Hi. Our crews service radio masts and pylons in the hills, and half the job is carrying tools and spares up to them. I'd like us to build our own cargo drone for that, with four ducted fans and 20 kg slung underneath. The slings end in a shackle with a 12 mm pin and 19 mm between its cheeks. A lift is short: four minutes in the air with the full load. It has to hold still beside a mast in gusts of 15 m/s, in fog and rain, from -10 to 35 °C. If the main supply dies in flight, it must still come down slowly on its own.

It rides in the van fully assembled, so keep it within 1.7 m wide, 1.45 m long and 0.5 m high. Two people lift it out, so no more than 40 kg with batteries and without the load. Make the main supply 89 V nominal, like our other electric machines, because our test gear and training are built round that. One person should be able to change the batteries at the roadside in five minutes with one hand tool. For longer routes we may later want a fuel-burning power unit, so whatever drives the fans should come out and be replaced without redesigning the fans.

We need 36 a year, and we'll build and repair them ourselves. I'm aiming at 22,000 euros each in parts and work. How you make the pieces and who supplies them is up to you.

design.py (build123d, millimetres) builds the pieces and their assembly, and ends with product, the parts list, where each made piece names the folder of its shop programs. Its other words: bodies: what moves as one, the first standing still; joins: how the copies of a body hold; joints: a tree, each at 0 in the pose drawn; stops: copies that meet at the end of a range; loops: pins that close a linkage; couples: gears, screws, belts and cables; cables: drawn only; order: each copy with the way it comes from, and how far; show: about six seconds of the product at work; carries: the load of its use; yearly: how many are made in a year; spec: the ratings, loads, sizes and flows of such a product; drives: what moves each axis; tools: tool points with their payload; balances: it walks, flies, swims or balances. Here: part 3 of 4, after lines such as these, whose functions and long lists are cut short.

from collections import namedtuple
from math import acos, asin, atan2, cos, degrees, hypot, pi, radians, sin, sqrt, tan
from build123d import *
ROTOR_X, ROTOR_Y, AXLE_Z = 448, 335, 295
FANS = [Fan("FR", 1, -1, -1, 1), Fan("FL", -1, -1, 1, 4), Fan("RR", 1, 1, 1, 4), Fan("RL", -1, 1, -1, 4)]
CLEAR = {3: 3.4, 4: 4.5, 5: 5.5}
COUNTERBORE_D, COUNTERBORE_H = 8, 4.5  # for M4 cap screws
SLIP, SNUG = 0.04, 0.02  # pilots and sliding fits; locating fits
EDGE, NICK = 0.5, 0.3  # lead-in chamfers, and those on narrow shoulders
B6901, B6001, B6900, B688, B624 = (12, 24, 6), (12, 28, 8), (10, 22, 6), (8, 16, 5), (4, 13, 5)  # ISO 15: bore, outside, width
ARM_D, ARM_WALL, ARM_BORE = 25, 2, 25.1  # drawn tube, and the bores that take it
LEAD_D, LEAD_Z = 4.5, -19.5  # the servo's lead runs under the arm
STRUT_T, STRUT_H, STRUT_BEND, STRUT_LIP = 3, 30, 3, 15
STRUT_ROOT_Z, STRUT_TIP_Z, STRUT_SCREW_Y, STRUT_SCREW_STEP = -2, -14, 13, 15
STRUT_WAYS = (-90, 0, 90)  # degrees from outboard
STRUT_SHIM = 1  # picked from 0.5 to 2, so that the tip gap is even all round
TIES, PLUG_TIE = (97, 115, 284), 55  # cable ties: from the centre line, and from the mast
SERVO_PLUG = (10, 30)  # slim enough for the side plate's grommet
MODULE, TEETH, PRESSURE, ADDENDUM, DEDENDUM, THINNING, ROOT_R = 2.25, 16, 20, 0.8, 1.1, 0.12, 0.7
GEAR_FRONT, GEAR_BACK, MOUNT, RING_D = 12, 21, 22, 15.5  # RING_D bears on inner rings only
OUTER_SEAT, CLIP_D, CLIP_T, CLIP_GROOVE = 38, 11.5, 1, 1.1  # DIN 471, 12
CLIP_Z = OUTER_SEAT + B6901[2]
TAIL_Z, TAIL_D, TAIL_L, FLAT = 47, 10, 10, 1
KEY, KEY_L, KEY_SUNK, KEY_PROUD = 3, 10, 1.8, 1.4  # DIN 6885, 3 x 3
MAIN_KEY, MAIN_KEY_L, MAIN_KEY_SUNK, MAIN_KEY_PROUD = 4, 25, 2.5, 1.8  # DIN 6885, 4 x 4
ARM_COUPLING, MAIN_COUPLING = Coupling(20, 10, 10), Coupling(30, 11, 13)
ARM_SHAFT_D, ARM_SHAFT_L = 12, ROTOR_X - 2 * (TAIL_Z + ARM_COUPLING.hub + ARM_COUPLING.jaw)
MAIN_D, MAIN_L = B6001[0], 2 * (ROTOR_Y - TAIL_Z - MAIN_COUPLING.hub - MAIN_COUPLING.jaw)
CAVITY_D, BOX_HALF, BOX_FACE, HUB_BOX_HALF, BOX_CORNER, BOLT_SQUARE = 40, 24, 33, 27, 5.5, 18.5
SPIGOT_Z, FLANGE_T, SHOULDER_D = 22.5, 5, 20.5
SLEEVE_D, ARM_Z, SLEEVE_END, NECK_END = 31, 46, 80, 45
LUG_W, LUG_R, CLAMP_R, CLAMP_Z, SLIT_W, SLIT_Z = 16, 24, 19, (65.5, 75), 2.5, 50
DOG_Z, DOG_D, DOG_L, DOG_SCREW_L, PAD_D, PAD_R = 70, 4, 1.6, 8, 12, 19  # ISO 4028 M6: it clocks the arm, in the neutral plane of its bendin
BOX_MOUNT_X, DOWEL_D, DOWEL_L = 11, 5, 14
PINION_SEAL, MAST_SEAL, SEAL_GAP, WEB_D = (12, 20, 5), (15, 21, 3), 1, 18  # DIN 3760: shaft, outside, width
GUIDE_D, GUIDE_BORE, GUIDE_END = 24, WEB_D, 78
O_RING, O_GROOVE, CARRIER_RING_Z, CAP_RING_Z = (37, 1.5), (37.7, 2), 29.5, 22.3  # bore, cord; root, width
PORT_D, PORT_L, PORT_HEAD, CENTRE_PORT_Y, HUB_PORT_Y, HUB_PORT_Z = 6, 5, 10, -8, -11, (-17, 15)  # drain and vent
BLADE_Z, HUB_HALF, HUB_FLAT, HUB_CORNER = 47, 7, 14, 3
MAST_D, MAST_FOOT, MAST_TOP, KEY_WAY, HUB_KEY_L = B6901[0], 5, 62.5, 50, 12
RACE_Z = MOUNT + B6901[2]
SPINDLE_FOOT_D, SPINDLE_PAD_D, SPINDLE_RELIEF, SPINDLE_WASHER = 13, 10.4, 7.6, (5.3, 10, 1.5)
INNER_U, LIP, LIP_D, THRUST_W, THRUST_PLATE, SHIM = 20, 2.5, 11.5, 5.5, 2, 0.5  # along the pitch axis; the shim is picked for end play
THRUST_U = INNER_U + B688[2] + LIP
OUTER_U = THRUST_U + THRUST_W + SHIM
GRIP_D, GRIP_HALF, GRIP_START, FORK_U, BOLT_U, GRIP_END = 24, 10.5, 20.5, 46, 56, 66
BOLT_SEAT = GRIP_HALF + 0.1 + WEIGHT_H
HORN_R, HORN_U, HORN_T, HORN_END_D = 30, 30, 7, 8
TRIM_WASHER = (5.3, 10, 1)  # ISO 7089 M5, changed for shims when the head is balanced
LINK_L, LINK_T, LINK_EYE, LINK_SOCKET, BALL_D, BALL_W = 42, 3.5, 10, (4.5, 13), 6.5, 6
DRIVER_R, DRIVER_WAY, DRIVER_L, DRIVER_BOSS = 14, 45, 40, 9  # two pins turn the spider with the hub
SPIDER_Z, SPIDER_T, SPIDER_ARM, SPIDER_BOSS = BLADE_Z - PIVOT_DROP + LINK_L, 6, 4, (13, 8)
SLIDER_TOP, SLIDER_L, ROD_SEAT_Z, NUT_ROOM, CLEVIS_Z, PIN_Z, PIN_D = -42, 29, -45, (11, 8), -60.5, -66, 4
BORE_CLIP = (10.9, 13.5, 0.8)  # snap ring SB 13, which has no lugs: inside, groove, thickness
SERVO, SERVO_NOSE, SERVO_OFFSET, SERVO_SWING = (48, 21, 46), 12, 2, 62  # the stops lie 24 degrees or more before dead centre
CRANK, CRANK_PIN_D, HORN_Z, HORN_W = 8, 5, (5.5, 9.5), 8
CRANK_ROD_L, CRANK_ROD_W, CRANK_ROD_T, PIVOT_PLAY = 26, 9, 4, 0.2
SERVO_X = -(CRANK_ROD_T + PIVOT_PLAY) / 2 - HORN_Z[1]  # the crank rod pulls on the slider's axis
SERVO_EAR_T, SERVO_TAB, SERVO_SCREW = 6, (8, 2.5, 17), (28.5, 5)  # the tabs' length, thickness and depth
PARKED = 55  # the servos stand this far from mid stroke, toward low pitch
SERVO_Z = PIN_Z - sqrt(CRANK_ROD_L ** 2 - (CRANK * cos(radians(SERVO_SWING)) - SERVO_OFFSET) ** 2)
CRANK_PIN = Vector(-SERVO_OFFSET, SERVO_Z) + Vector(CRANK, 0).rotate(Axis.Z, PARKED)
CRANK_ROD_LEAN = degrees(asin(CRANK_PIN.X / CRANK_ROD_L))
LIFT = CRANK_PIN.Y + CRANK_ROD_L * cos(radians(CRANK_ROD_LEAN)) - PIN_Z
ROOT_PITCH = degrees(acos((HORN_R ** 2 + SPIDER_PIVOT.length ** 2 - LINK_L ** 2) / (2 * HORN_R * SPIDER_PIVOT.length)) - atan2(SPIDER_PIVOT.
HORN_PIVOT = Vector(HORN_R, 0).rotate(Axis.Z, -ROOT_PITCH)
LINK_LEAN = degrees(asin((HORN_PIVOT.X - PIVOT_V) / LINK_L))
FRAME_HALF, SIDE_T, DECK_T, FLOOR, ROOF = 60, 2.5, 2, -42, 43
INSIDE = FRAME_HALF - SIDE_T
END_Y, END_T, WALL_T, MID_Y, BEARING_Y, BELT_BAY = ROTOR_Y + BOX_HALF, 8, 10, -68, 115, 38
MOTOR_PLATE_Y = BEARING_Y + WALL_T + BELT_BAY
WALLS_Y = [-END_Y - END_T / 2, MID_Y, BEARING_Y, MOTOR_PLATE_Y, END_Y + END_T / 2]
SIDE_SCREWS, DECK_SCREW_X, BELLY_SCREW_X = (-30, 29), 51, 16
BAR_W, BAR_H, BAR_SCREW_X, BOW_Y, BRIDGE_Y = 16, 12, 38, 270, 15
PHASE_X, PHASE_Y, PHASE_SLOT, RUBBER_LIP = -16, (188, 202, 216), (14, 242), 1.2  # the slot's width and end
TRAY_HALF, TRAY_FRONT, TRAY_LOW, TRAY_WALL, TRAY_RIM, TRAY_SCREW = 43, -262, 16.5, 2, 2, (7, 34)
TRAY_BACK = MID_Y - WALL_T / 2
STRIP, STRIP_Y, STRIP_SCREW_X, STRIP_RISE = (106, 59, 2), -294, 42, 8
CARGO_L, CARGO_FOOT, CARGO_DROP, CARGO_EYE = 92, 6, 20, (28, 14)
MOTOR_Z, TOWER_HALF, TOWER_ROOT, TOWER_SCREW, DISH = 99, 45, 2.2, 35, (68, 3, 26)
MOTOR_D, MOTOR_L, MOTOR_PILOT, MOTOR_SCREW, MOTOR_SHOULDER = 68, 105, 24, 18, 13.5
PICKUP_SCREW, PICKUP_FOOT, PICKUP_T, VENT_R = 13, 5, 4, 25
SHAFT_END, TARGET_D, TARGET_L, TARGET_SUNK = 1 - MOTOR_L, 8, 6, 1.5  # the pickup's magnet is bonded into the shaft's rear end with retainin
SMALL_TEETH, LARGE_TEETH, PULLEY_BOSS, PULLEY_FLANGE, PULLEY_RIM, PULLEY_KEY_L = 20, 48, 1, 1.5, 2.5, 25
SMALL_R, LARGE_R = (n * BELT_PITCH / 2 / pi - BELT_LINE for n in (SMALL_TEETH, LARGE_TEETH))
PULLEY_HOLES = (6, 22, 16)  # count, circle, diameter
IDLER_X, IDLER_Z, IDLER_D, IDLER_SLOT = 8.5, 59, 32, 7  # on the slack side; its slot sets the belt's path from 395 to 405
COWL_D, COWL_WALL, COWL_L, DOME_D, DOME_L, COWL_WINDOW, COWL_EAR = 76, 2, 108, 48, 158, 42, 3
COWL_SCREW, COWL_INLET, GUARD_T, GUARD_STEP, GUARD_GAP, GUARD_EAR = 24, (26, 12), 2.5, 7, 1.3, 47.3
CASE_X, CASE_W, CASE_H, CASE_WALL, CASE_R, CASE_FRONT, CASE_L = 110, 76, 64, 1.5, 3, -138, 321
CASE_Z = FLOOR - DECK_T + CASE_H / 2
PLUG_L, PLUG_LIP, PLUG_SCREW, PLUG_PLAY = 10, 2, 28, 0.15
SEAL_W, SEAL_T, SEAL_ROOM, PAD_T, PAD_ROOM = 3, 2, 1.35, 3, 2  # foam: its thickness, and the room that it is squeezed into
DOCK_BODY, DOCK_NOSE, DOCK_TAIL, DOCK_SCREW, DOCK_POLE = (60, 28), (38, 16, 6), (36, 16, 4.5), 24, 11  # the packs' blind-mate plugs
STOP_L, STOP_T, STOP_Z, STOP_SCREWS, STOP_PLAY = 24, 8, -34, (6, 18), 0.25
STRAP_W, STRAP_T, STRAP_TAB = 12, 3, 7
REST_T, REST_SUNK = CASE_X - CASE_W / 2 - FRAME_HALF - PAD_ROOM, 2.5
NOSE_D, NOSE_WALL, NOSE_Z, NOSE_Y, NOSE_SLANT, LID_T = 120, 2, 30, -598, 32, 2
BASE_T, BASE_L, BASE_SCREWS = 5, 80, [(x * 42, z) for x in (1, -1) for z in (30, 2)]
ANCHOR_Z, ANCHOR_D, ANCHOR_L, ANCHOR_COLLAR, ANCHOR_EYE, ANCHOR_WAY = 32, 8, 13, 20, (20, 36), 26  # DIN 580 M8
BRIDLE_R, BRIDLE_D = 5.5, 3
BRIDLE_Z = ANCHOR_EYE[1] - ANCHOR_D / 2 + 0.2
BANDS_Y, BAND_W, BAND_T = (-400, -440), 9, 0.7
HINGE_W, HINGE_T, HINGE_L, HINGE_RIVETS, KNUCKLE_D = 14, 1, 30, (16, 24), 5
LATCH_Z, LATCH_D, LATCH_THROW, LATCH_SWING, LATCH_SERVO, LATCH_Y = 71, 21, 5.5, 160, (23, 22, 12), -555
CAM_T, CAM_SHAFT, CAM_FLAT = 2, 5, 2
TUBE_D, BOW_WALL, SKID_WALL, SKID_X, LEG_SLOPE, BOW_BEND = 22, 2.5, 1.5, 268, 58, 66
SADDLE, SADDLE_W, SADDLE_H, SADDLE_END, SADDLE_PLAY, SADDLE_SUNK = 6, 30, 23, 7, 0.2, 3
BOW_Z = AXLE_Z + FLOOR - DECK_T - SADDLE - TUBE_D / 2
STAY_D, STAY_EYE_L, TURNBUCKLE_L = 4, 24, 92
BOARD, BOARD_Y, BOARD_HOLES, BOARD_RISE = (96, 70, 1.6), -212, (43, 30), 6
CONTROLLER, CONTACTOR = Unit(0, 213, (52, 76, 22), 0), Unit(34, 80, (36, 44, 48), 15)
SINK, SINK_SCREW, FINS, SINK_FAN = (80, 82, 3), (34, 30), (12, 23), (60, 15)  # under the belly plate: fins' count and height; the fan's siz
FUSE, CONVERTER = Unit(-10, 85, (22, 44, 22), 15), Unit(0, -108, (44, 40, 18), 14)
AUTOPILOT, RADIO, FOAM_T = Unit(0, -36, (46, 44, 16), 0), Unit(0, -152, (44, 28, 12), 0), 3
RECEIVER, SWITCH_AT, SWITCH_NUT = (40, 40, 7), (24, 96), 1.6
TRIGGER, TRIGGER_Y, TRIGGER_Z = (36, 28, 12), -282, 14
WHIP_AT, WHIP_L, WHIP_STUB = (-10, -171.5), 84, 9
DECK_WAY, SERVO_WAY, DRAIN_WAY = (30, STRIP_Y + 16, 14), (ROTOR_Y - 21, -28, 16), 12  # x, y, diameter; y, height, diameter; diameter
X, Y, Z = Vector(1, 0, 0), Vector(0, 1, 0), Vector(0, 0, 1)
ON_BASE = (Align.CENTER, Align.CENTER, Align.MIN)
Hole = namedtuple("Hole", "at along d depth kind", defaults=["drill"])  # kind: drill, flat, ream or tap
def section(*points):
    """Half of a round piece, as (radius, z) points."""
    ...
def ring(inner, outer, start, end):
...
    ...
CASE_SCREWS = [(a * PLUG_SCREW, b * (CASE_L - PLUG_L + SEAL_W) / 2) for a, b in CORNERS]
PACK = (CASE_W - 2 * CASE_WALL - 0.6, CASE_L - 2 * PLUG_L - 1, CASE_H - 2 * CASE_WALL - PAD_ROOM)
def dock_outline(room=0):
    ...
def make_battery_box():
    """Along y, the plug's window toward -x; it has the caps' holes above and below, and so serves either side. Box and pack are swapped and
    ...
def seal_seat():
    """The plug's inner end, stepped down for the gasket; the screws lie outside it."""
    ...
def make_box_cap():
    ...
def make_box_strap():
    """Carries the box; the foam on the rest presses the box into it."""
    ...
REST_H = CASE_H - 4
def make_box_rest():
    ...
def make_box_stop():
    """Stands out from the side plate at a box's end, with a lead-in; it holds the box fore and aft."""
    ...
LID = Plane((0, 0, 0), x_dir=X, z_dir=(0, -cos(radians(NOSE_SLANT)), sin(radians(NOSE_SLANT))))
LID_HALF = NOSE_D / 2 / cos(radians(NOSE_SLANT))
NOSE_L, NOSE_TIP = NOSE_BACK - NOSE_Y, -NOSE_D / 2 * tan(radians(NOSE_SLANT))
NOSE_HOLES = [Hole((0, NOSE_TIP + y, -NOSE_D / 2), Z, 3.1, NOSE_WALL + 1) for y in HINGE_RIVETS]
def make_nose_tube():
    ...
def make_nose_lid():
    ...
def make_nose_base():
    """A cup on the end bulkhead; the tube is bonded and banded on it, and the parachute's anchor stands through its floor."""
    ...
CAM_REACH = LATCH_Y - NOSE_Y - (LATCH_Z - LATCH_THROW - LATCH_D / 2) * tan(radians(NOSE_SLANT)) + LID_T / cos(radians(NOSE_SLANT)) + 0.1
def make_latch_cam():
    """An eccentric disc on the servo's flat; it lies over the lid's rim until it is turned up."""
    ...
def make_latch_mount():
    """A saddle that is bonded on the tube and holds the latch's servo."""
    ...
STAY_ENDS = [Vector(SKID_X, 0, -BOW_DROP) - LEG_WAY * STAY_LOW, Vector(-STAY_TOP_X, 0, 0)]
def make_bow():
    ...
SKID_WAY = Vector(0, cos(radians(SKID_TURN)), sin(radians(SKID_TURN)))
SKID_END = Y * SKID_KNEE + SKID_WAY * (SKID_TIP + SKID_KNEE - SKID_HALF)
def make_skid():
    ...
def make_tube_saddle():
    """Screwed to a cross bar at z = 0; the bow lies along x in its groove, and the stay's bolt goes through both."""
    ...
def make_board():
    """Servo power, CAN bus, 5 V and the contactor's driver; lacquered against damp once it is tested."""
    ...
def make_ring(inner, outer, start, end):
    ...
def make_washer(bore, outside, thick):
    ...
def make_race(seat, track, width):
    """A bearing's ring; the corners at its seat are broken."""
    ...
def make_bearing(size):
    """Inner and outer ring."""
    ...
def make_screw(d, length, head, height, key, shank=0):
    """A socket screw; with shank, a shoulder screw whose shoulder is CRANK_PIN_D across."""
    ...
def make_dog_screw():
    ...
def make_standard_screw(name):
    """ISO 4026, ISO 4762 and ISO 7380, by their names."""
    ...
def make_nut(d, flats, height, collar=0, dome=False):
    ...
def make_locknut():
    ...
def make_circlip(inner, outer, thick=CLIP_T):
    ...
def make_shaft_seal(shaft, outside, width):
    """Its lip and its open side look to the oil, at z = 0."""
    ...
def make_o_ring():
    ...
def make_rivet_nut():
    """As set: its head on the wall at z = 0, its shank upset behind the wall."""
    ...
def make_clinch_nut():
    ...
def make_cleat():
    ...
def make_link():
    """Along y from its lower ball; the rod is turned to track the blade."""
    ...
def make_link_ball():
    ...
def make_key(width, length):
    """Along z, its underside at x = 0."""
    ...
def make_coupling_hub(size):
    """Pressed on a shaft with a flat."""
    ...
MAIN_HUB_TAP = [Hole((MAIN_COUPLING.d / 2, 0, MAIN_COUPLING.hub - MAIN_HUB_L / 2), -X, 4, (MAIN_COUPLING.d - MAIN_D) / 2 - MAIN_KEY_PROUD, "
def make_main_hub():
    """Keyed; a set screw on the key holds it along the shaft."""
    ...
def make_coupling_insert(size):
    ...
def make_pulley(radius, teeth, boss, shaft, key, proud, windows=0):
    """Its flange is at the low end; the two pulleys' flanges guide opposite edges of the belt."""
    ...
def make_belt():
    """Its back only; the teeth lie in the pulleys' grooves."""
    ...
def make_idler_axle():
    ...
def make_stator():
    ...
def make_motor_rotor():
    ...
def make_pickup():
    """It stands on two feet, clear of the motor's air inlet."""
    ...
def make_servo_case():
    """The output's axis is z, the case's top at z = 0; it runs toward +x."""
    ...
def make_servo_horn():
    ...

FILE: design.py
def make_servo_plug():
    d, length = SERVO_PLUG
    with BuildPart() as plug:
        revolve(section((0, 0), (d / 2 - 1.5, 0), (d / 2, 4), (d / 2, length - 4), (d / 2 - 1.5, length), (0, length)), Axis.Z)
    return plug.part


def make_unit(unit):
    """An electronic unit's case on z = 0, with its tapped holes."""
    with BuildPart() as case:
        with BuildSketch():
            RectangleRounded(*unit.size[:2], 3)
        extrude(amount=unit.size[2])
        drill(unit_taps(unit))
    return case.part


def make_controller():
    """Its case stands through the belly plate, whose top is z = 0; fins and fan hang in the open air."""
    base, (count, height), (fan, thick) = -DECK_T - SINK[2], FINS, SINK_FAN
    with BuildPart() as controller:
        with BuildSketch(Plane.XY.offset(-DECK_T)):
            RectangleRounded(*CONTROLLER.size[:2], 3)
        extrude(amount=CONTROLLER.size[2] + DECK_T)
        with BuildSketch(Plane.XY.offset(base)):
            RectangleRounded(*SINK[:2], 3)
            cut_circles([(x, y - CONTROLLER.y) for x, y in SINK_POINTS], CLEAR[4])
        extrude(amount=SINK[2])
        with BuildSketch(Plane.XY.offset(base)), GridLocations(5, 0, count, 1):
            Rectangle(1.2, SINK[1])
        extrude(amount=-height)
        with BuildSketch(Plane.XY.offset(base - height)):
            RectangleRounded(fan - 2, fan, 4)
            Circle(fan / 2 - 3, mode=Mode.SUBTRACT)
            Circle(fan / 5)
            with PolarLocations(0, 4, 45):
                Rectangle(fan - 4, 2)
        extrude(amount=-thick)
    return controller.part


def make_whip():
    """It points along -z from the plate's underside."""
    with BuildPart() as whip:
        revolve(section((0, WHIP_STUB), (3, WHIP_STUB), (3, 0), (5, 0), (5, -18), (2.5, -26), (1.8, 2 - WHIP_L), (0, -WHIP_L)), Axis.Z)
    return whip.part


def make_battery():
    """Its socket lies sunk in the side toward -x, so that the pack slides through its box."""
    with BuildPart() as pack:
        with BuildSketch(Plane.XZ):
            RectangleRounded(PACK[0], PACK[2], CASE_R, align=(Align.CENTER, Align.MIN))
        extrude(amount=PACK[1] / 2, both=True)
        extrude(Pos(CASE_WALL + DOCK_NOSE[2] + EDGE - CASE_W / 2, 0, CASE_H / 2 - CASE_WALL) * Plane.YZ.location * dock_outline(0.3), -CASE_W / 2, mode=Mode.SUBTRACT)
    return pack.part


def unit_taps(unit):
    return [Hole((0, s * unit.screws, 0), Z, 4, 8, "flat") for s in (1, -1) if unit.screws]


def make_block(*size):
    with BuildPart() as block:
        Box(*size, align=ON_BASE)
    return block.part


def make_switch():
    with BuildPart() as switch:
        slab(-6.5, 6.5, -4, 4, -13, -DECK_T)
        slab(-5, 5, -0.4, 0.4, -18, -13)
        revolve(section((0, -3), (3, -3), (3, 5), (1.3, 5), (1.6, 14), (0, 14.7)), Axis.Z)
    return switch.part


HINGE_AT = Vector(0, NOSE_TIP - 4, -NOSE_D / 2 - 2.5)


def make_hinge_leaf(on_lid):
    """One leaf of the lid's hinge, with its knuckle; the tube's leaf carries the pin."""
    face = LID.offset(LID_T).shift_origin(LID.from_local_coords((0, -LID_HALF, LID_T))) if on_lid else Plane((0, NOSE_TIP, -NOSE_D / 2), x_dir=-X, z_dir=-Z)
    knuckle = Plane(HINGE_AT, z_dir=X)
    with BuildPart() as leaf:
        with BuildSketch(face):
            with Locations((0, HINGE_L / 2 + 1.5)):
                RectangleRounded(HINGE_W, HINGE_L - 3, 2)
            with Locations((0, 0.5)):
                Rectangle(6 if on_lid else HINGE_W, 9)
            if not on_lid:
                with Locations((0, -2.5)):
                    Rectangle(6.2, 8, mode=Mode.SUBTRACT)
            cut_circles([(0, y) for y in HINGE_RIVETS], 3.1)
        extrude(amount=HINGE_T)
        for start, end in [(-3, 3)] if on_lid else [(-HINGE_W / 2, -3.1), (3.1, HINGE_W / 2)]:
            revolve(knuckle.location * ring(0, KNUCKLE_D, start, end), Axis(HINGE_AT, X))
        revolve(knuckle.location * ring(0, 2.06 if on_lid else 2, -4, 4), Axis(HINGE_AT, X), mode=Mode.SUBTRACT if on_lid else Mode.ADD)
    return leaf.part


def make_rivet(grip):
    with BuildPart() as rivet:
        revolve(section((0, 1.8), (1.8, 1.2), (2.6, 0), (1.5, 0), (1.5, -grip), (2.6, -grip), (1.8, -grip - 1.2), (0, -grip - 1.8)), Axis.Z)
    return rivet.part


def make_latch_case():
    with BuildPart() as case:
        slab(-LATCH_SERVO[0] / 2, LATCH_SERVO[0] / 2, -LATCH_SERVO[2] / 2, LATCH_SERVO[2] / 2, -LATCH_SERVO[1], 0)
        drill([Hole((0, 0, 0), -Z, CAM_SHAFT + 0.06, 5, "flat")])
    return case.part


LATCH_TAP = [Hole((0, 0, CAM_REACH + CAM_T - 0.2), -Z, 3, 7, "flat")]


def make_latch_output():
    with BuildPart() as output:
        revolve(ring(0, CAM_SHAFT, -5, CAM_REACH + CAM_T - 0.2), Axis.Z)
        revolve(ring(0, CAM_SHAFT + 2, 0.5, CAM_REACH), Axis.Z)
        slab(-CAM_SHAFT, CAM_SHAFT, CAM_FLAT, CAM_SHAFT, CAM_REACH, CAM_REACH + CAM_T, Mode.SUBTRACT)
        drill(LATCH_TAP)
    return output.part


def make_anchor():
    inner, outer = ANCHOR_EYE
    with BuildPart() as eye:
        revolve(section((0, -ANCHOR_L), (ANCHOR_D / 2, -ANCHOR_L), (ANCHOR_D / 2, 0), (ANCHOR_COLLAR / 2, 0), (ANCHOR_COLLAR / 2 - 1, 6), (0, 6)), Axis.Z)
        with Locations((0, 0, outer / 2 + 0.2)):
            Torus((inner + outer) / 4, (outer - inner) / 4 - 0.1, rotation=(90, 0, 0))
    return eye.part


def make_bridle():
    """The parachute's riser, hitched round the anchor's eye; only the hitch is drawn."""
    with BuildPart() as loop:
        Torus(BRIDLE_R, BRIDLE_D / 2, rotation=(0, 90, 0))
    return loop.part


def make_parachute():
    """The packed canopy fills the nose from its bridle to the lid."""
    back = NOSE_L + BASE_T - BRIDLE_Z - BRIDLE_R - BRIDLE_D / 2
    with BuildPart() as pack:
        revolve(Rot(-90, 0, 0) * ring(0, NOSE_D - 2 * NOSE_WALL - 5.2, NOSE_TIP / 2, back), Axis.Y)
        split(bisect_by=LID, keep=Keep.BOTTOM)
    return pack.part


def make_band_clamp():
    with BuildPart() as band:
        revolve(ring(NOSE_D, NOSE_D + 2 * BAND_T, -BAND_W / 2, BAND_W / 2), Axis.Z)
        with Locations((0, NOSE_D / 2 + 4, 0)):
            Cylinder(3.8, 24, rotation=(0, 90, 0))
    return band.part


def make_tie():
    with BuildPart() as tie:
        with BuildSketch():
            Circle(ARM_D / 2 + 0.8)
            with Locations((-LEAD_Z, 0)):
                Circle(LEAD_D / 2 + 1)
            make_hull()
            offset(amount=-0.8, mode=Mode.SUBTRACT)
        extrude(amount=2, both=True)
    return tie.part


PLUG_X = LUG_R + SERVO_PLUG[0] / 2


def make_plug_tie():
    """Round a carrier's sleeve and the servo's plug under its lug."""
    with BuildPart() as tie:
        with BuildSketch():
            for x, y, d in ((0, 0, SLEEVE_D), (0, PAD_D / 2 - PAD_R, PAD_D), (PLUG_X, 0, SERVO_PLUG[0]), *[(LUG_R - 1, s * (LUG_W / 2 - 1), 2) for s in (1, -1)]):
                with Locations((x, y)):
                    Circle(d / 2 + 0.8)
            make_hull()
            offset(amount=-0.8, mode=Mode.SUBTRACT)
        extrude(amount=2, both=True)
    return tie.part


def make_edge_trim():
    with BuildPart() as trim:
        extrude(Pos(0, 0, -RUBBER_LIP) * phase_slot(2), DECK_T + 2 * RUBBER_LIP)
        extrude(Pos(0, 0, -RUBBER_LIP) * phase_slot(-RUBBER_LIP), DECK_T + 2 * RUBBER_LIP, mode=Mode.SUBTRACT)
        slab(-FRAME_HALF, FRAME_HALF, 0, MOTOR_PLATE_Y + WALL_T, -DECK_T, 2 * DECK_T, Mode.SUBTRACT)
        extrude(rear_deck_outline(), DECK_T, mode=Mode.SUBTRACT)
    return trim.part


def make_skid_plug():
    r = TUBE_D / 2
    with BuildPart() as plug:
        revolve(section((0, -12), (r - SKID_WALL - 1, -12), (r - SKID_WALL + 0.2, -11), (r - SKID_WALL + 0.2, 0), (r, 0), (r, 2), (r - 2, 4), (0, 4)), Axis.Z)
    return plug.part


def make_gasket():
    with BuildPart() as gasket:
        with BuildSketch(Plane.XY.offset(PLUG_L - SEAL_W)):
            add(seal_seat())
            offset(amount=SEAL_T)
            add(seal_seat(), mode=Mode.SUBTRACT)
        extrude(amount=SEAL_W)
    return gasket.part


DOCK_TAPS = [Hole((s * DOCK_SCREW, 0, 0), Z, 4, 7, "flat") for s in (1, -1)]


def make_pack_plug():
    """On the side plate at z = 0; its nose enters the pack as the box is pushed home."""
    with BuildPart() as plug:
        with BuildSketch():
            RectangleRounded(*DOCK_BODY, 4)
        extrude(amount=REST_T)
        extrude(dock_outline(), REST_T + PAD_ROOM + CASE_WALL + DOCK_NOSE[2])
        chamfer(plug.edges().group_by(Axis.Z)[-1], 1.5)
        with BuildSketch():
            RectangleRounded(*DOCK_TAIL[:2], 3)
        extrude(amount=-SIDE_T - DOCK_TAIL[2])
        drill(DOCK_TAPS)
    return plug.part


def make_plug_gasket():
    with BuildPart() as gasket:
        extrude(dock_outline(5), PAD_T)
        extrude(dock_outline(), PAD_T, mode=Mode.SUBTRACT)
    return gasket.part


def make_grommet(hole, grip):
    r, lip = hole / 2, RUBBER_LIP
    bore = r - lip
    with BuildPart() as grommet:
        revolve(section((bore, -lip), (r + 0.6, -lip), (r + lip, 0), (r, 0), (r, grip), (r + lip, grip), (r + 0.6, grip + lip), (bore, grip + lip)), Axis.Z)
    return grommet.part


def make_stay_end(turnbuckle=False):
    """An eye about z, and a barrel along x that is swaged on the wire."""
    r, end = STAY_D / 2 - 0.1, TURNBUCKLE_L if turnbuckle else STAY_EYE_L
    body = [(r, end - 52), (3.5, end - 50), (3.5, end - 14), (r, end - 12)] * turnbuckle
    with BuildPart() as fitting:
        revolve(ring(CLEAR[5], 10, -STAY_D / 2, STAY_D / 2), Axis.Z)
        revolve(OUT * section((0, 4), (r, 4), *body, (r, end), (0, end)), Axis.X)
    return fitting.part


# ================================================================ places
LEVEL = Pos(0, 0, AXLE_Z)
UPRIGHT = Rot(90, 0, 0)  # a cross wall's top looks to the nose
BOXES = [LEVEL * Pos(0, e * ROTOR_Y) * Rot(0, 0, 90 + 90 * e) for e in (-1, 1)]

ROOTS = [LEVEL * Pos(0, f.end * ROTOR_Y) * Rot(0, 0, 90 - 90 * f.side) for f in FANS]  # +x is outboard
PODS = [at * Pos(ROTOR_X, 0) for at in ROOTS]
CARRIERS = [at for root, pod in zip(ROOTS, PODS) for at in (root * OUT, pod * IN)]
INPUTS = [box * CENTRE_WAYS[1] for box in BOXES]
PINIONS = CARRIERS + [at * Rot(0, 0, s * 180 / TEETH) for at, s in zip(INPUTS, (1, -1))]  # a tooth faces each gap
MAIN = LEVEL * Rot(0, 0, 90) * OUT * Rot(0, 0, 90 + 180 / TEETH)
MASTS = [LEVEL * Pos(f.side * ROTOR_X, f.end * ROTOR_Y) * Rot(0, 0, (f.tooth + 0.5) * 360 / TEETH) for f in FANS]
ROTORS = [at * Rot(0, 0, -KEY_WAY) for at in MASTS]
GEARS = [at * (FLIP if f.side < 0 else Pos()) for at, f in zip(MASTS, FANS)]  # under the pinion on the left, over it on the right
SPOKES = [(at * Rot(0, 0, a) * Pos(0, 0, BLADE_Z), f.hand) for at, f in zip(ROTORS, FANS) for a in range(0, 360, 90)]
SPINDLES = [at * OUT for at, _ in SPOKES]
BLADES = [at * Rot(hand * ROOT_PITCH, 0, 0) for at, hand in SPOKES]
SIDEWAYS = Plane.YZ.location
LINKS = [at * Pos(HORN_U + HORN_T + BALL_W / 2, -hand * HORN_PIVOT.X, HORN_PIVOT.Y) * SIDEWAYS * Rot(0, 0, -hand * LINK_LEAN) for at, hand in SPOKES]
RODS, SLIDERS = ([at * Pos(0, 0, LIFT) for at in places] for places in (ROTORS, PODS))
SERVOS = [at * Pos(SERVO_X, -SERVO_OFFSET, SERVO_Z) * SIDEWAYS for at in PODS]
HORNS = [at * Rot(0, 0, PARKED) for at in SERVOS]
STRUTS = [at * Rot(0, 0, a) for at in PODS for a in STRUT_WAYS]
NOSE = LEVEL * Pos(0, NOSE_Y, NOSE_Z)
CASES = [LEVEL * Pos(s * CASE_X, CASE_MID, CASE_Z) * Rot(0, 90 - 90 * s, 0) for s in (1, -1)]
PACKS = [LEVEL * Pos(s * CASE_X, CASE_MID, CASE_Z + CASE_WALL - CASE_H / 2) * Rot(0, 0, 90 - 90 * s) for s in (1, -1)]
BOX_CAPS = [LEVEL * Pos(s * CASE_X, CASE_MID + e * CASE_L / 2, CASE_Z) * Rot(0, 0, 90 - 90 * e) * UPRIGHT for s in (1, -1) for e in (1, -1)]
STRAPS = [(s, y) for s in (1, -1) for y in (MID_Y, BEARING_Y)]
RESTS, DOCKS = ([LEVEL * Pos(0, y) * Rot(0, 0, 90 - 90 * s) * Pos(FRAME_HALF, 0, CASE_Z) * SIDEWAYS for s, y in row] for row in (STRAPS, [(1, CASE_MID), (-1, CASE_MID)]))
BOWS = [Pos(0, e * BOW_Y, BOW_Z) for e in (-1, 1)]
SKIDS = [Pos(s * SKID_X, 0, TUBE_D / 2) * Rot(0, s * (LEG_SLOPE - 90), 0) for s in (1, -1)]
STAY_SIDES = [bow * Rot(0, 0, a) for bow in BOWS for a in (0, 180)]  # a bow's two stays cross on its opposite faces
STAY_FEET, STAY_HEADS = ([at * Pos(0, -(width + STAY_D) / 2) * Plane(start, x_dir=end - start, z_dir=-Y).location for at in STAY_SIDES]
                         for (start, end), width in ((STAY_ENDS, TUBE_D), (STAY_ENDS[::-1], SADDLE_W)))
SADDLE_POINTS = [(s * BAR_SCREW_X, e * BOW_Y) for e in (-1, 1) for s in (1, -1)]
BELLY_Z, DECK_Z = FLOOR - DECK_T, ROOF + DECK_T


def wall_at(y, thick=WALL_T):
    return LEVEL * Pos(0, y + thick / 2) * UPRIGHT


def shifted(places, z, turn=Pos()):
    return [at * Pos(0, 0, z) * turn for at in places]


def far_hubs(pinions, size):
    """The coupling hubs on a shaft between two pinions; their flats look the same way."""
    return [at * Pos(0, 0, TAIL_Z + 2 * size.hub + size.jaw) * Rot(0, 0, 90 - 180 * (k % 2)) * FLIP for k, at in enumerate(pinions)]


def on_belly(unit, rise=0):
    return [LEVEL * Pos(unit.x, unit.y, FLOOR + rise)]


def from_below(points, lower=0):
    return [LEVEL * Pos(x, y, BELLY_Z - lower) * FLIP for x, y in points]


def from_side(side, points, further=0):
    return [facing((side * (FRAME_HALF + further), y, AXLE_Z + z), X * side) for y, z in points]


def from_inside(points):
    return [facing((s * INSIDE, y, AXLE_Z + z), -X * s) for s in (1, -1) for y, z in points]


def ports(n):
    """The gearboxes' drains (0) or vents (1): the hubs' first, then the central ones'."""
    return [at * facing(holes[n].at, -holes[n].along) for places, holes in ((PODS, HUB_PORTS), (BOXES, CENTRE_PORTS)) for at in places]


END_WALLS = [box * Pos(0, -BOX_HALF) * UPRIGHT for box in BOXES]
MID_WALL, BEARING_WALL, MOTOR_WALL = map(wall_at, (MID_Y, BEARING_Y, MOTOR_PLATE_Y))
MOTOR = MOTOR_WALL * Pos(0, MOTOR_Z)
BAY = MOTOR_WALL * Pos(0, 0, WALL_T)
LATCH = Pos(0, LATCH_Y, AXLE_Z + NOSE_Z + LATCH_Z) * UPRIGHT
NOSE_BASE = END_WALLS[0] * Pos(0, NOSE_Z, END_T)
STRAPPED = [(y, z) for y in (MID_Y, BEARING_Y) for z in SIDE_SCREWS]
UNDER_STRAPS = [(s * BELLY_SCREW_X, y) for s, y in STRAPS]
MAIN_BEARINGS = [MID_WALL * Pos(0, 0, WALL_T - B6001[2]), BEARING_WALL, MOTOR_WALL * Pos(0, 0, WALL_T - B6001[2])]
PINION_BEARINGS = [at * Pos(0, 0, z) for at in PINIONS for z in (MOUNT, OUTER_SEAT)]
MAST_BEARINGS = [at * Pos(0, 0, z) for at in MASTS for z in (-RACE_Z, MOUNT)]
GRIP_BEARINGS = [at * Pos(0, 0, u) for at in SPINDLES for u in (INNER_U, OUTER_U)]
POD_FLANGES = [flange_screws(pod * IN, BOX_FACE + FLANGE_T) for pod in PODS]
CAPS = [at * way for at in PODS for way in (FLIP, Pos())]

# Where the copies of each piece stand. Those of a fan follow the order of FANS.
AT = {
    "Belly plate": [LEVEL * Pos(0, 0, BELLY_Z)],
    "Side plate": [LEVEL * Pos(x, 0) * SIDEWAYS for x in (INSIDE, -FRAME_HALF)],
    "Front deck": [LEVEL * Pos(0, 0, ROOF)],
    "Rear deck": [LEVEL * Pos(0, 0, ROOF)],
    "End bulkhead": END_WALLS,
    "Mid bulkhead": [MID_WALL],
    "Bearing plate": [BEARING_WALL],
    "Motor plate": [MOTOR_WALL],
    "Cross bar": [LEVEL * Pos(0, y, z) for y, z in BARS],
    "Cargo eye": [LEVEL * Pos(0, 0, BELLY_Z) * UPRIGHT],
    "Tray": [LEVEL * Pos(0, (TRAY_FRONT + TRAY_BACK) / 2)],
    "Antenna cover": [LEVEL * Pos(0, STRIP_Y, DECK_Z + STRIP_RISE)],
    "Cover post": [LEVEL * Pos(x, y, ROOF) for x, y in STRIP_POSTS],
    "Cover washer": [LEVEL * Pos(x, y, DECK_Z + STRIP_RISE + STRIP[2]) for x, y in STRIP_POSTS],
    "Corner post": [LEVEL * Pos(x, y, ROOF) for x, y in STRIP_CORNERS],
    "Deck cleat": [LEVEL * Pos(x, y, CLEAT_POINT[1]) for x, y in CLEAT_TOPS],
    "Motor stator": [MOTOR],
    "Motor rotor": [MOTOR],
    "Pickup magnet": [MOTOR * Pos(0, 0, SHAFT_END + TARGET_SUNK) * FLIP],
    "Speed pickup": [MOTOR * Pos(0, 0, -MOTOR_L) * FLIP],
    "Cowl": [MOTOR],
    "Belt guard": [BAY * Pos(0, 0, GUARD_GAP)],
    "Tower spacer": [BAY * Pos(x, y) for x, y in TOWER_CORNERS],
    "Motor pulley": [BAY * Pos(0, MOTOR_Z)],
    "Motor key": [BAY * Pos(B6900[0] / 2 - KEY_SUNK, MOTOR_Z, BELT_BAY / 2)],
    "Support bearing": [BEARING_WALL * Pos(0, MOTOR_Z)],
    "Belt": [BAY * Pos(0, 0, BELT_BAY / 2)],
    "Idler": [BAY * Pos(IDLER_X, IDLER_Z)],
    "Main pulley": [MAIN * Pos(0, 0, BAY_Y - BELT_BAY / 2)],
    "Main key": [MAIN * Pos(MAIN_D / 2 - MAIN_KEY_SUNK, 0, z) for z in MAIN_KEYS],
    "Main shaft": [MAIN],
    "Main bearing": MAIN_BEARINGS,
    "Main hub": far_hubs(PINIONS[8:], MAIN_COUPLING),
    "Main insert": shifted(PINIONS[8:], TAIL_Z + MAIN_COUPLING.hub),
    "Input hub": shifted(PINIONS[8:], TAIL_Z),
    "Centre housing": BOXES,
    "Housing dowel": [box * facing(h.at, Y) * Pos(0, 0, -DOWEL_L / 2) for box in BOXES for h in CENTRE_DOWELS],
    "Input carrier": INPUTS,
    "Arm carrier": CARRIERS,
    "Pinion": PINIONS,
    "Pinion bearing": PINION_BEARINGS,
    "Pinion seal": shifted(CARRIERS + INPUTS, RACE_Z + SEAL_GAP),
    "Carrier ring": shifted(CARRIERS + INPUTS, CARRIER_RING_Z),
    "Drain plug": ports(0),
    "Vent": ports(1),
    "Pinion circlip": shifted(PINIONS, CLIP_Z),
    "Pinion hub": shifted(CARRIERS, TAIL_Z),
    "Arm insert": shifted(CARRIERS, TAIL_Z + ARM_COUPLING.hub),
    "Shaft hub": far_hubs(CARRIERS, ARM_COUPLING),
    "Arm shaft": shifted(CARRIERS[::2], (ROTOR_X - ARM_SHAFT_L) / 2, Rot(0, 0, 90)),
    "Arm": shifted(CARRIERS[::2], ARM_Z),
    "Arm screw": [at * facing((0, DOG_L - DOG_SCREW_L - ARM_D / 2, DOG_Z), -Y) for at in CARRIERS],
    "Cable tie": [at * Pos(0, 0, x) for at in CARRIERS[::2] for x in TIES],
    "Plug tie": shifted(CARRIERS[1::2], PLUG_TIE),
    "Servo plug": [at * Pos(PLUG_X, 0, ARM_Z) for at in CARRIERS[1::2]],
    "Duct": PODS,
    "Duct insert": [pod * facing(at, -way) for pod in PODS for at, way in INSERTS],
    "Duct bracket": PODS,
    "Strut": STRUTS,
    "Strut shim": [at * Pos(HUB_BOX_HALF, STRUT_SCREW_Y, STRUT_ROOT_Z) * SIDEWAYS for at in STRUTS],
    "Hub housing": PODS,
    "Top cap": PODS,
    "Guide cap": [at * FLIP for at in PODS],
    "Mast seal": shifted(CAPS, RACE_Z + SEAL_GAP),
    "Cap ring": shifted(CAPS, CAP_RING_Z),
    "Seal race": shifted(MASTS, RACE_Z),
    "Mast": MASTS,
    "Mast bearing": MAST_BEARINGS,
    "Mast gear": GEARS,
    "Gear key": [at * Pos(MAST_D / 2 - KEY_SUNK, 0, MAST_KEYS[0]) for at in GEARS],
    "Mast sleeve": [at * FLIP for at in GEARS],
    "Hub key": [at * Pos(MAST_D / 2 - KEY_SUNK, 0, MAST_KEYS[2]) for at in MASTS],
    "Hub": shifted(ROTORS, BLADE_Z),
    "Mast nut": shifted(MASTS, HUB_TOP),
    "Spindle washer": shifted(SPINDLES, SPINDLE_END),
    "Grip bearing": GRIP_BEARINGS,
    "Thrust bearing": shifted(SPINDLES, THRUST_U),
    "Grip shim": shifted(SPINDLES, THRUST_U + THRUST_W),
    "Grip": [at * (FLIP if hand < 0 else Pos()) for at, (_, hand) in zip(BLADES, SPOKES)],
    "Blade CCW": [at for at, (_, hand) in zip(BLADES, SPOKES) if hand > 0],
    "Blade CW": [at for at, (_, hand) in zip(BLADES, SPOKES) if hand < 0],
    "Blade weight": [at * Pos(BOLT_U, 0) * way for at in BLADES for way in (Pos(), FLIP)],
    "Trim washer": [at * Pos(BOLT_U, 0, -BOLT_SEAT) * FLIP for at in BLADES],
    "Blade nut": [at * Pos(BOLT_U, 0, -BOLT_SEAT - TRIM_WASHER[2]) * FLIP for at in BLADES],
    "Link": LINKS,
    "Link ball": [at * Pos(0, y) for at in LINKS for y in (0, LINK_L)],
    "Spider": [at * Pos(0, 0, SPIDER_Z) * (Rot(0, 0, 2 * DRIVER_WAY) * FLIP if f.hand < 0 else Pos()) for at, f in zip(RODS, FANS)],
    "Driver pin": [at * Pos(p.X, p.Y, SPIDER_Z + SPIDER_T / 2 - DRIVER_L) for at in RODS for p in DRIVERS],
    "Spider nut": shifted(RODS, SPIDER_Z + SPIDER_BOSS[1] / 2),
    "Pitch rod": RODS,
    "Rod bearing": shifted(SLIDERS, ROD_NUT_Z),
    "Rod nut": shifted(RODS, ROD_NUT_Z, FLIP),
    "Slider": SLIDERS,
    "Slider circlip": shifted(SLIDERS, ROD_SEAT_Z),
    "Slider pin": [at * Pos(-GUIDE_D / 2, 0, PIN_Z) * OUT for at in SLIDERS],
    "Servo plate": [at * Pos(SERVO_FACE, 0) * SIDEWAYS for at in PODS],
    "Servo case": SERVOS,
    "Servo horn": HORNS,
    "Crank pin": [at * Pos(CRANK, 0, HORN_Z[1] + CLEVIS_W) for at in HORNS],
    "Crank rod": [at * Pos(-CRANK_ROD_T / 2, CRANK_PIN.X, CRANK_PIN.Y) * SIDEWAYS * Rot(0, 0, CRANK_ROD_LEAN) for at in PODS],
    "Battery box": CASES,
    "Battery": PACKS,
    "Battery pad": shifted(PACKS, PACK[2]),
    "Pack plug": DOCKS,
    "Plug gasket": shifted(DOCKS, REST_T),
    "Box stop": [Plane((s * FRAME_HALF, CASE_MID + e * STOP_Y, AXLE_Z + STOP_Z), x_dir=X * s, z_dir=Z * s * e).location * Pos(0, 0, -STOP_T / 2) for s in (1, -1) for e in (1, -1)],
    "Lead grommet": [at for s in (1, -1) for at in from_side(s, SERVO_LEADS, -SIDE_T)],
    "Deck grommet": [LEVEL * Pos(x, y, ROOF) for x, y in DECK_LEADS],
    "Edge trim": [LEVEL * Pos(0, 0, ROOF)],
    "Box cap": BOX_CAPS,
    "Box gasket": BOX_CAPS,
    "Box strap": [LEVEL * Pos(0, y) * Rot(0, 0, 90 - 90 * s) * UPRIGHT for s, y in STRAPS],
    "Box rest": RESTS,
    "Rest pad": [at * Pos(0, 8, REST_T) for at in RESTS],
    "Nose base": [NOSE_BASE],
    "Nose tube": [NOSE],
    "Nose lid": [NOSE * LID.location],
    "Nose washer": [END_WALLS[0] * Pos(x, y, END_T + BASE_T) for x, y in BASE_SCREWS],
    "Anchor": [END_WALLS[0] * Pos(0, ANCHOR_Z, END_T)],
    "Bridle": [END_WALLS[0] * Pos(0, ANCHOR_Z, END_T + BRIDLE_Z)],
    "Parachute": [NOSE],
    "Band clamp": [NOSE * Pos(0, y - NOSE_Y) * UPRIGHT for y in BANDS_Y],
    "Hinge": [NOSE],
    "Hinge rivet": [NOSE * Pos(h.at) * Pos(0, 0, -HINGE_T) * FLIP for h in NOSE_HOLES] + [NOSE * LID.location * Pos(0, y - LID_HALF, LID_T + HINGE_T) for y in HINGE_RIVETS],
    "Latch mount": [NOSE * Pos(0, LATCH_Y - NOSE_Y)],
    "Latch": [LATCH],
    "Latch cam": [LATCH * Pos(0, 0, CAM_REACH)],
    "Cam washer": [LATCH * Pos(0, 0, CAM_REACH + CAM_T)],
    "Bow": BOWS,
    "Skid": SKIDS,
    "Skid plug": [at * Rot(0, 0, a) * facing(SKID_END, SKID_WAY) for at in SKIDS for a in (0, 180)],
    "Tube saddle": [LEVEL * Pos(x, y, BELLY_Z) * Rot(0, 0, 180 * (x < 0)) * FLIP for x, y in SADDLE_POINTS],
    "Turnbuckle": STAY_FEET,
    "Stay eye": STAY_HEADS,
    "Stay nut": [at * Pos(0, 0, -width - STAY_D / 2) * FLIP for ends, width in ((STAY_FEET, TUBE_D), (STAY_HEADS, SADDLE_W)) for at in ends],
    "Board": [LEVEL * Pos(0, BOARD_Y, FLOOR + BOARD_RISE)],
    "Board post": [LEVEL * Pos(x, y, BELLY_Z) for x, y in BOARD_POSTS],
    "Motor controller": on_belly(CONTROLLER),
    "Clinch nut": [LEVEL * Pos(x, y, FLOOR) for x, y in SINK_POINTS],
    "Contactor": on_belly(CONTACTOR),
    "Main fuse": on_belly(FUSE),
    "Converter": on_belly(CONVERTER),
    "Foam pad": on_belly(AUTOPILOT),
    "Autopilot": on_belly(AUTOPILOT, FOAM_T),
    "Radio": on_belly(RADIO),
    "Antenna": [LEVEL * Pos(*WHIP_AT, BELLY_Z)],
    "Antenna nut": [LEVEL * Pos(*WHIP_AT, FLOOR)],
    "Parachute trigger": [LEVEL * Pos(-INSIDE, TRIGGER_Y, TRIGGER_Z) * SIDEWAYS],
    "Satellite receiver": [LEVEL * Pos(0, STRIP_Y, DECK_Z)],
    "Arming switch": [LEVEL * Pos(*SWITCH_AT, DECK_Z)],
    "Switch nut": [LEVEL * Pos(*SWITCH_AT, DECK_Z)],
}

# Standard screws: their size, and where they bear. Those in metal go in with threadlocker, which also seals them; those in the spindles are of class 12.9
SCREWS = {
    "Side screw": ("ISO7380 M4x10", [at for s in (1, -1) for at in from_side(s, [p for p in SIDE_POINTS if p not in STRAPPED])]),
    "Rest screw": ("ISO7380 M4x16", [at for s, y in STRAPS for at in from_side(s, [(y, SIDE_SCREWS[0])], REST_T - REST_SUNK)]),
    "Strap screw": ("ISO4762 M4x12", [at for s, y in STRAPS for at in from_side(s, [(y, SIDE_SCREWS[1])], STRAP_T)] + from_below(UNDER_STRAPS, STRAP_T)),
    "Belly screw": ("ISO7380 M4x8", from_below([p for p in BELLY_POINTS if p not in UNDER_STRAPS])),
    "Unit screw": ("ISO7380 M4x8", from_below(UNIT_SCREWS)),
    "Sink screw": ("ISO7380 M4x10", from_below(SINK_POINTS, SINK[2])),
    "Stop screw": ("ISO7380 M4x8", from_inside(STOP_POINTS)),
    "Plug screw": ("ISO7380 M4x8", from_inside(DOCK_POINTS)),
    "Cleat screw": ("ISO7380 M3x6", [at for s in (1, -1) for at in from_side(s, [CLEAT_POINT])] + [LEVEL * Pos(x, y, DECK_Z) for x, y in CLEAT_TOPS]),
    "Corner screw": ("ISO7380 M3x6", shifted(AT["Corner post"], DECK_T + STRIP_RISE + STRIP[2])),
    "Deck screw": ("ISO7380 M3x8", [LEVEL * Pos(x, y, DECK_Z) for x, y in DECK_POINTS if y not in WALLS_Y[2:4]]),
    "Guard screw": ("ISO7380 M3x12", [LEVEL * Pos(x, y, ROOF + GUARD_STEP) for x, y in DECK_POINTS if y in WALLS_Y[2:4]]),
    "Bridge screw": ("ISO7380 M5x10", [LEVEL * Pos(s * BAR_SCREW_X, BRIDGE_Y, DECK_Z) for s in (1, -1)]),
    "Cargo screw": ("ISO4762 M5x20", from_below([(s * BAR_SCREW_X, 0) for s in (1, -1)], CARGO_FOOT)),
    "Bow screw": ("ISO7380 M5x16", from_below(SADDLE_POINTS, SADDLE - SADDLE_SUNK)),
    "Tray screw": ("ISO7380 M3x8", [MID_WALL * Pos(s * TRAY_SCREW[0], TRAY_SCREW[1], WALL_T + TRAY_WALL) for s in (1, -1)]),
    "Cover screw": ("ISO7380 M4x8", shifted(AT["Cover washer"], 0.8)),
    "Board screw": ("ISO4762 M3x8", shifted(AT["Board post"], DECK_T + BOARD_RISE + BOARD[2])),
    "Motor screw": ("ISO4762 M4x12", [MOTOR_WALL * Pos(x, y, WALL_T - COUNTERBORE_H) for x, y in MOTOR_SCREWS]),
    "Pickup screw": ("ISO4762 M3x16", [AT["Speed pickup"][0] * Pos(s * PICKUP_SCREW, 0, PICKUP_FOOT + PICKUP_T) for s in (1, -1)]),
    "Tower screw": ("ISO4762 M4x16", [BEARING_WALL * Pos(x, y, WALL_T) for x, y in TOWER_CORNERS] + [MOTOR_WALL * Pos(x, y) * FLIP for x, y in TOWER_CORNERS]),
    "Cowl screw": ("ISO7380 M3x12", [MOTOR_WALL * Pos(x, y, -COWL_EAR) * FLIP for x, y in COWL_SCREWS]),
    "Idler screw": ("ISO4762 M5x20", [BEARING_WALL * Pos(IDLER_X, IDLER_Z, WALL_T), MOTOR_WALL * Pos(IDLER_X, IDLER_Z) * FLIP]),
    "Housing screw": ("ISO4762 M4x10", [wall * Pos(h.at) * Pos(0, 0, -COUNTERBORE_H) for wall in END_WALLS for h in END_HOLES[:4]]),
    "Centre screw": ("ISO4762 M4x12", [at for box in BOXES for way in CENTRE_WAYS for at in flange_screws(box * way, BOX_FACE + FLANGE_T)]),
    "Carrier screw": ("ISO4762 M4x12", [at for flange in POD_FLANGES for at in flange[1:3]]),
    "Plate screw": ("ISO4762 M4x18", shifted([at for flange in POD_FLANGES for at in flange[::3]], SERVO_EAR_T)),
    "Clamp screw": ("ISO4762 M5x16", [at * facing(h.at, Y) for at in CARRIERS for h in CLAMP_HOLES[:2]]),
    "Cap screw": ("ISO4762 M3x8", [cap * at for cap in CAPS for at in CAP_SCREWS]),
    "Servo screw": ("ISO4762 M3x8", [at * Pos(h.at) * Pos(0, 0, SERVO_TAB[1]) for at in AT["Servo plate"] for h in SERVO_TAPS]),
    "Strut screw": ("ISO7380 M4x10", [at * facing(p + X * (STRUT_SHIM + STRUT_T), X) for at in STRUTS for p in ROOT_SCREWS]),
    "Foot screw": ("ISO7380 M4x12", [at * facing(p - FOOT_IN * (STRUT_T + FOOT_GAP), -FOOT_IN) for at in STRUTS for p in FOOT_SCREWS]),
    "Bracket screw": ("ISO4762 M4x25", [pod * facing(POST_SEAT, POST_OUT) for pod in PODS]),
    "Eye screw": ("ISO4762 M5x16", [pod * facing(POST_DRILLS[-2].at, Y) for pod in PODS]),
    "Spindle screw": ("ISO4762 M5x10", shifted(AT["Spindle washer"], SPINDLE_WASHER[2])),
    "Pivot screw": ("ISO7380 M3x12", shifted(AT["Link ball"], BALL_W / 2)),
    "Blade bolt": ("ISO4762 M5x45", [at * Pos(BOLT_U, 0, BOLT_SEAT) for at in BLADES]),
    "Box screw": ("ISO7380 M3x8", [LEVEL * Pos(s * CASE_X + x, CASE_MID + y, CASE_Z + CASE_H / 2) for s in (1, -1) for x, y in CASE_SCREWS]),
    "Main set screw": ("ISO4026 M4x6", [at * facing((MAIN_D / 2 - MAIN_KEY_SUNK + MAIN_KEY + 6, 0, MAIN_HUB_TAP[0].at[2]), X) for at in AT["Main hub"]]),
    "Cam screw": ("ISO7380 M3x6", shifted(AT["Cam washer"], 0.5)),
    "Nose screw": ("ISO4762 M4x12", shifted(AT["Nose washer"], 0.8)),
    "Stay bolt": ("ISO4762 M5x35", shifted(STAY_FEET, STAY_D / 2)),
    "Saddle bolt": ("ISO4762 M5x45", shifted(STAY_HEADS, STAY_D / 2)),
}
AT.update({name: places for name, (_, places) in SCREWS.items()})
HALVES = {name: ("inner", "outer") for name in AT if name.endswith("bearing")}
HALVES.update({"Idler": ("axle", "roller"), "Hinge": ("leaf", "flap"), "Latch": ("servo", "output")})
AT.update({f"{name} {half}": AT[name] for name, halves in HALVES.items() for half in halves})


def placed(name, part):
    return [at * part for at in AT[name]]


def screws(name):
    return placed(name, make_standard_screw(SCREWS[name][0]))


def copies(name, share=0, of=1):
    """The names of a piece's copies, or of one of their equal shares."""
    count = len(AT[name]) // of
    return [f"{name}-{share * count + n + 1}" for n in range(count)]


def one(name, n=0):
    return f"{name}-{n + 1}"


def several(names, share=0, of=1):
    return [copy for name in names for copy in copies(name, share, of)]


def axes(name, n=0):
    return Plane(AT[name][n])


if __name__ == "__main__":
    b6901, b6001, b6900, b688, b624 = map(make_bearing, (B6901, B6001, B6900, B688, B624))
    assembly = Compound(children=[
        *placed("Belly plate", make_belly_plate()),  # Belly plate
        *placed("Side plate", make_side_plate()),  # Side plate
        *placed("Front deck", make_front_deck()),  # Front deck
        *placed("Rear deck", make_rear_deck()),  # Rear deck
        *placed("End bulkhead", make_end_bulkhead()),  # End bulkhead
        *placed("Mid bulkhead", make_mid_bulkhead()),  # Mid bulkhead
        *placed("Bearing plate", make_bearing_plate()),  # Bearing plate
        *placed("Motor plate", make_motor_plate()),  # Motor plate
        *placed("Cross bar", make_cross_bar()),  # Cross bar
        *placed("Cargo eye", make_cargo_eye()),  # Cargo eye
        *placed("Tray", make_tray()),  # Tray
        *placed("Antenna cover", make_antenna_cover()),  # Antenna cover

        *placed("Cover post", make_ring(4, POST_M4, 0, DECK_T + STRIP_RISE)),  # Cover post
        *placed("Cover washer", make_ring(4.3, 9, 0, 0.8)),  # Cover washer
        *placed("Corner post", make_ring(3, POST_M3, 0, DECK_T + STRIP_RISE)),  # Corner post
        *placed("Deck cleat", make_cleat()),  # Deck cleat
        *placed("Motor stator", make_stator()),  # Motor stator
        *placed("Motor rotor", make_motor_rotor()),  # Motor rotor
        *placed("Pickup magnet", make_ring(0, TARGET_D, 0, TARGET_L)),  # Pickup magnet
        *placed("Speed pickup", make_pickup()),  # Speed pickup
        *placed("Cowl", make_cowl()),  # Cowl
        *placed("Belt guard", make_belt_guard()),  # Belt guard
        *placed("Tower spacer", make_tower_spacer()),  # Tower spacer
        *placed("Motor pulley", make_pulley(SMALL_R, SMALL_TEETH, MOTOR_SHOULDER, B6900[0], KEY, KEY_PROUD)),  # Motor pulley
        *placed("Motor key", make_key(KEY, PULLEY_KEY_L)),  # Motor key
        *placed("Support bearing", b6900[0]),  # Support bearing inner
        *placed("Support bearing", b6900[1]),  # Support bearing outer
        *placed("Belt", make_belt()),  # Belt
        *placed("Idler", make_idler_axle()),  # Idler axle
        *placed("Idler", make_ring(12.06, IDLER_D, 2, BELT_BAY - 2)),  # Idler roller
        *placed("Main pulley", make_pulley(LARGE_R, LARGE_TEETH, RING_D + 1, MAIN_D, MAIN_KEY, MAIN_KEY_PROUD, PULLEY_HOLES[0])),  # Main pulley
        *placed("Main key", make_key(MAIN_KEY, MAIN_KEY_L)),  # Main key
        *placed("Main shaft", make_main_shaft()),  # Main shaft
        *placed("Main bearing", b6001[0]),  # Main bearing inner
        *placed("Main bearing", b6001[1]),  # Main bearing outer
        *placed("Main hub", make_main_hub()),  # Main hub
        *placed("Main insert", make_coupling_insert(MAIN_COUPLING)),  # Main insert
        *placed("Input hub", make_coupling_hub(MAIN_COUPLING)),  # Input hub
        *placed("Centre housing", make_centre_housing()),  # Centre housing
        *placed("Housing dowel", make_ring(0, DOWEL_D, 0, DOWEL_L)),  # Housing dowel
        *placed("Input carrier", make_input_carrier()),  # Input carrier
        *placed("Arm carrier", make_arm_carrier()),  # Arm carrier
        *placed("Pinion", make_pinion()),  # Pinion
        *placed("Pinion bearing", b6901[0]),  # Pinion bearing inner
        *placed("Pinion bearing", b6901[1]),  # Pinion bearing outer
        *placed("Pinion circlip", make_circlip(CLIP_D, RING_D)),  # Pinion circlip
        *placed("Pinion seal", make_shaft_seal(*PINION_SEAL)),  # Pinion seal
        *placed("Carrier ring", make_o_ring()),  # Carrier ring
        *placed("Drain plug", make_screw(PORT_D, PORT_L, PORT_HEAD, 3, 4)),  # Drain plug
        *placed("Vent", make_screw(PORT_D, PORT_L, PORT_HEAD, 5, 4)),  # Vent
        *placed("Pinion hub", make_coupling_hub(ARM_COUPLING)),  # Pinion hub
        *placed("Arm insert", make_coupling_insert(ARM_COUPLING)),  # Arm insert
        *placed("Shaft hub", make_coupling_hub(ARM_COUPLING)),  # Shaft hub
        *placed("Arm shaft", make_arm_shaft()),  # Arm shaft
        *placed("Arm", make_arm()),  # Arm
        *placed("Arm screw", make_dog_screw()),  # Arm screw
        *placed("Cable tie", make_tie()),  # Cable tie
        *placed("Plug tie", make_plug_tie()),  # Plug tie
        *placed("Servo plug", make_servo_plug()),  # Servo plug
        *placed("Duct", make_duct()),  # Duct
        *placed("Duct insert", make_rivet_nut()),  # Duct insert
        *placed("Duct bracket", make_duct_bracket()),  # Duct bracket
        *placed("Strut", make_strut()),  # Strut
        *placed("Strut shim", make_strut_shim()),  # Strut shim
        *placed("Hub housing", make_hub_housing()),  # Hub housing
        *placed("Top cap", make_top_cap()),  # Top cap
        *placed("Guide cap", make_guide_cap()),  # Guide cap
        *placed("Mast seal", make_shaft_seal(*MAST_SEAL)),  # Mast seal
        *placed("Cap ring", make_o_ring()),  # Cap ring
        *placed("Seal race", make_race(MAST_D / 2, MAST_SEAL[0] / 2, BLADE_Z - HUB_HALF - RACE_Z)),  # Seal race
        *placed("Mast", make_mast()),  # Mast
        *placed("Mast bearing", b6901[0]),  # Mast bearing inner
        *placed("Mast bearing", b6901[1]),  # Mast bearing outer
        *placed("Mast gear", make_mast_gear()),  # Mast gear
        *placed("Gear key", make_key(KEY, KEY_L)),  # Gear key
        *placed("Mast sleeve", make_mast_sleeve()),  # Mast sleeve
        *placed("Hub key", make_key(KEY, HUB_KEY_L)),  # Hub key
        *placed("Hub", make_hub()),  # Hub
        *placed("Mast nut", make_locknut()),  # Mast nut
        *placed("Spindle washer", make_washer(*SPINDLE_WASHER)),  # Spindle washer
        *placed("Grip bearing", b688[0]),  # Grip bearing inner
        *placed("Grip bearing", b688[1]),  # Grip bearing outer
        *placed("Thrust bearing", make_ring(B688[0], B688[1] - 0.2, THRUST_PLATE, THRUST_W)),  # Thrust bearing inner
        *placed("Thrust bearing", make_ring(B688[0] + 0.2, B688[1] - SLIP, 0, THRUST_PLATE)),  # Thrust bearing outer
        *placed("Grip shim", make_ring(B688[0] + 0.1, SPINDLE_PAD_D, 0, SHIM)),  # Grip shim
        *placed("Grip", make_grip()),  # Grip
        *placed("Blade CCW", make_blade_ccw()),  # Blade CCW
        *placed("Blade CW", make_blade_cw()),  # Blade CW
        *placed("Blade weight", make_blade_weight()),  # Blade weight
        *placed("Trim washer", make_washer(*TRIM_WASHER)),  # Trim washer
        *placed("Blade nut", make_nut(5, 8, 4.7, 1.5)),  # Blade nut
        *placed("Link", make_link()),  # Link
        *placed("Link ball", make_link_ball()),  # Link ball
        *placed("Spider", make_spider()),  # Spider
        *placed("Driver pin", make_ring(0, PIN_D, 0, DRIVER_L)),  # Driver pin
        *placed("Spider nut", make_nut(4, 7, 3.2, 4.8, dome=True)),  # Spider nut
        *placed("Pitch rod", make_pitch_rod()),  # Pitch rod
        *placed("Rod bearing", b624[0]),  # Rod bearing inner
        *placed("Rod bearing", b624[1]),  # Rod bearing outer
        *placed("Rod nut", make_nut(4, 7, 3.2, 1.8)),  # Rod nut
        *placed("Slider", make_slider()),  # Slider
        *placed("Slider circlip", make_circlip(*BORE_CLIP)),  # Slider circlip
        *placed("Slider pin", make_ring(0, PIN_D, 0, GUIDE_D)),  # Slider pin
        *placed("Servo plate", make_servo_plate()),  # Servo plate
        *placed("Servo case", make_servo_case()),  # Servo case
        *placed("Servo horn", make_servo_horn()),  # Servo horn
        *placed("Crank pin", make_screw(4, CLEVIS_W + HORN_Z[1] - HORN_Z[0], 8, 3, 2.5, CLEVIS_W)),  # Crank pin
        *placed("Crank rod", make_crank_rod()),  # Crank rod
        *placed("Battery box", make_battery_box()),  # Battery box
        *placed("Battery", make_battery()),  # Battery
        *placed("Battery pad", make_block(20, PACK[1] - 20, PAD_T)),  # Battery pad
        *placed("Pack plug", make_pack_plug()),  # Pack plug
        *placed("Plug gasket", make_plug_gasket()),  # Plug gasket
        *placed("Box stop", make_box_stop()),  # Box stop
        *placed("Lead grommet", make_grommet(SERVO_WAY[2], SIDE_T)),  # Lead grommet
        *placed("Deck grommet", make_grommet(DECK_WAY[2], DECK_T)),  # Deck grommet
        *placed("Edge trim", make_edge_trim()),  # Edge trim
        *placed("Box cap", make_box_cap()),  # Box cap
        *placed("Box gasket", make_gasket()),  # Box gasket
        *placed("Rest pad", make_block(STRAP_W, REST_H - 20, PAD_T)),  # Rest pad
        *placed("Box strap", make_box_strap()),  # Box strap
        *placed("Box rest", make_box_rest()),  # Box rest
        *placed("Nose base", make_nose_base()),  # Nose base
        *placed("Nose tube", make_nose_tube()),  # Nose tube
        *placed("Nose lid", make_nose_lid()),  # Nose lid
        *placed("Nose washer", make_ring(4.3, 9, 0, 0.8)),  # Nose washer
        *placed("Anchor", make_anchor()),  # Anchor
        *placed("Bridle", make_bridle()),  # Bridle
        *placed("Parachute", make_parachute()),  # Parachute
        *placed("Band clamp", make_band_clamp()),  # Band clamp
        *placed("Hinge", make_hinge_leaf(False)),  # Hinge leaf
        *placed("Hinge", make_hinge_leaf(True)),  # Hinge flap
        *placed("Hinge rivet", make_rivet(LID_T + HINGE_T)),  # Hinge rivet
        *placed("Latch mount", make_latch_mount()),  # Latch mount
        *placed("Latch", make_latch_case()),  # Latch servo
        *placed("Latch", make_latch_output()),  # Latch output
        *placed("Latch cam", make_latch_cam()),  # Latch cam
        *placed("Cam washer", make_ring(3.2, 7, 0, 0.5)),  # Cam washer
        *placed("Bow", make_bow()),  # Bow
        *placed("Skid", make_skid()),  # Skid
        *placed("Skid plug", make_skid_plug()),  # Skid plug
        *placed("Tube saddle", make_tube_saddle()),  # Tube saddle
        *placed("Turnbuckle", make_stay_end(turnbuckle=True)),  # Turnbuckle
        *placed("Stay eye", make_stay_end()),  # Stay eye
        *placed("Stay nut", make_nut(5, 8, 4.7, 1.5)),  # Stay nut
        *placed("Board", make_board()),  # Board
        *placed("Board post", make_ring(3, POST_M3, 0, DECK_T + BOARD_RISE)),  # Board post
        *placed("Motor controller", make_controller()),  # Motor controller
        *placed("Clinch nut", make_clinch_nut()),  # Clinch nut
        *placed("Contactor", make_unit(CONTACTOR)),  # Contactor
        *placed("Main fuse", make_unit(FUSE)),  # Main fuse
        *placed("Converter", make_unit(CONVERTER)),  # Converter
        *placed("Foam pad", make_block(*AUTOPILOT.size[:2], FOAM_T)),  # Foam pad
        *placed("Autopilot", make_unit(AUTOPILOT)),  # Autopilot
        *placed("Radio", make_unit(RADIO)),  # Radio
        *placed("Antenna", make_whip()),  # Antenna
        *placed("Antenna nut", make_nut(6, 8, SWITCH_NUT)),  # Antenna nut
        *placed("Parachute trigger", make_block(*TRIGGER)),  # Parachute trigger
        *placed("Satellite receiver", make_block(*RECEIVER)),  # Satellite receiver
        *placed("Arming switch", make_switch()),  # Arming switch
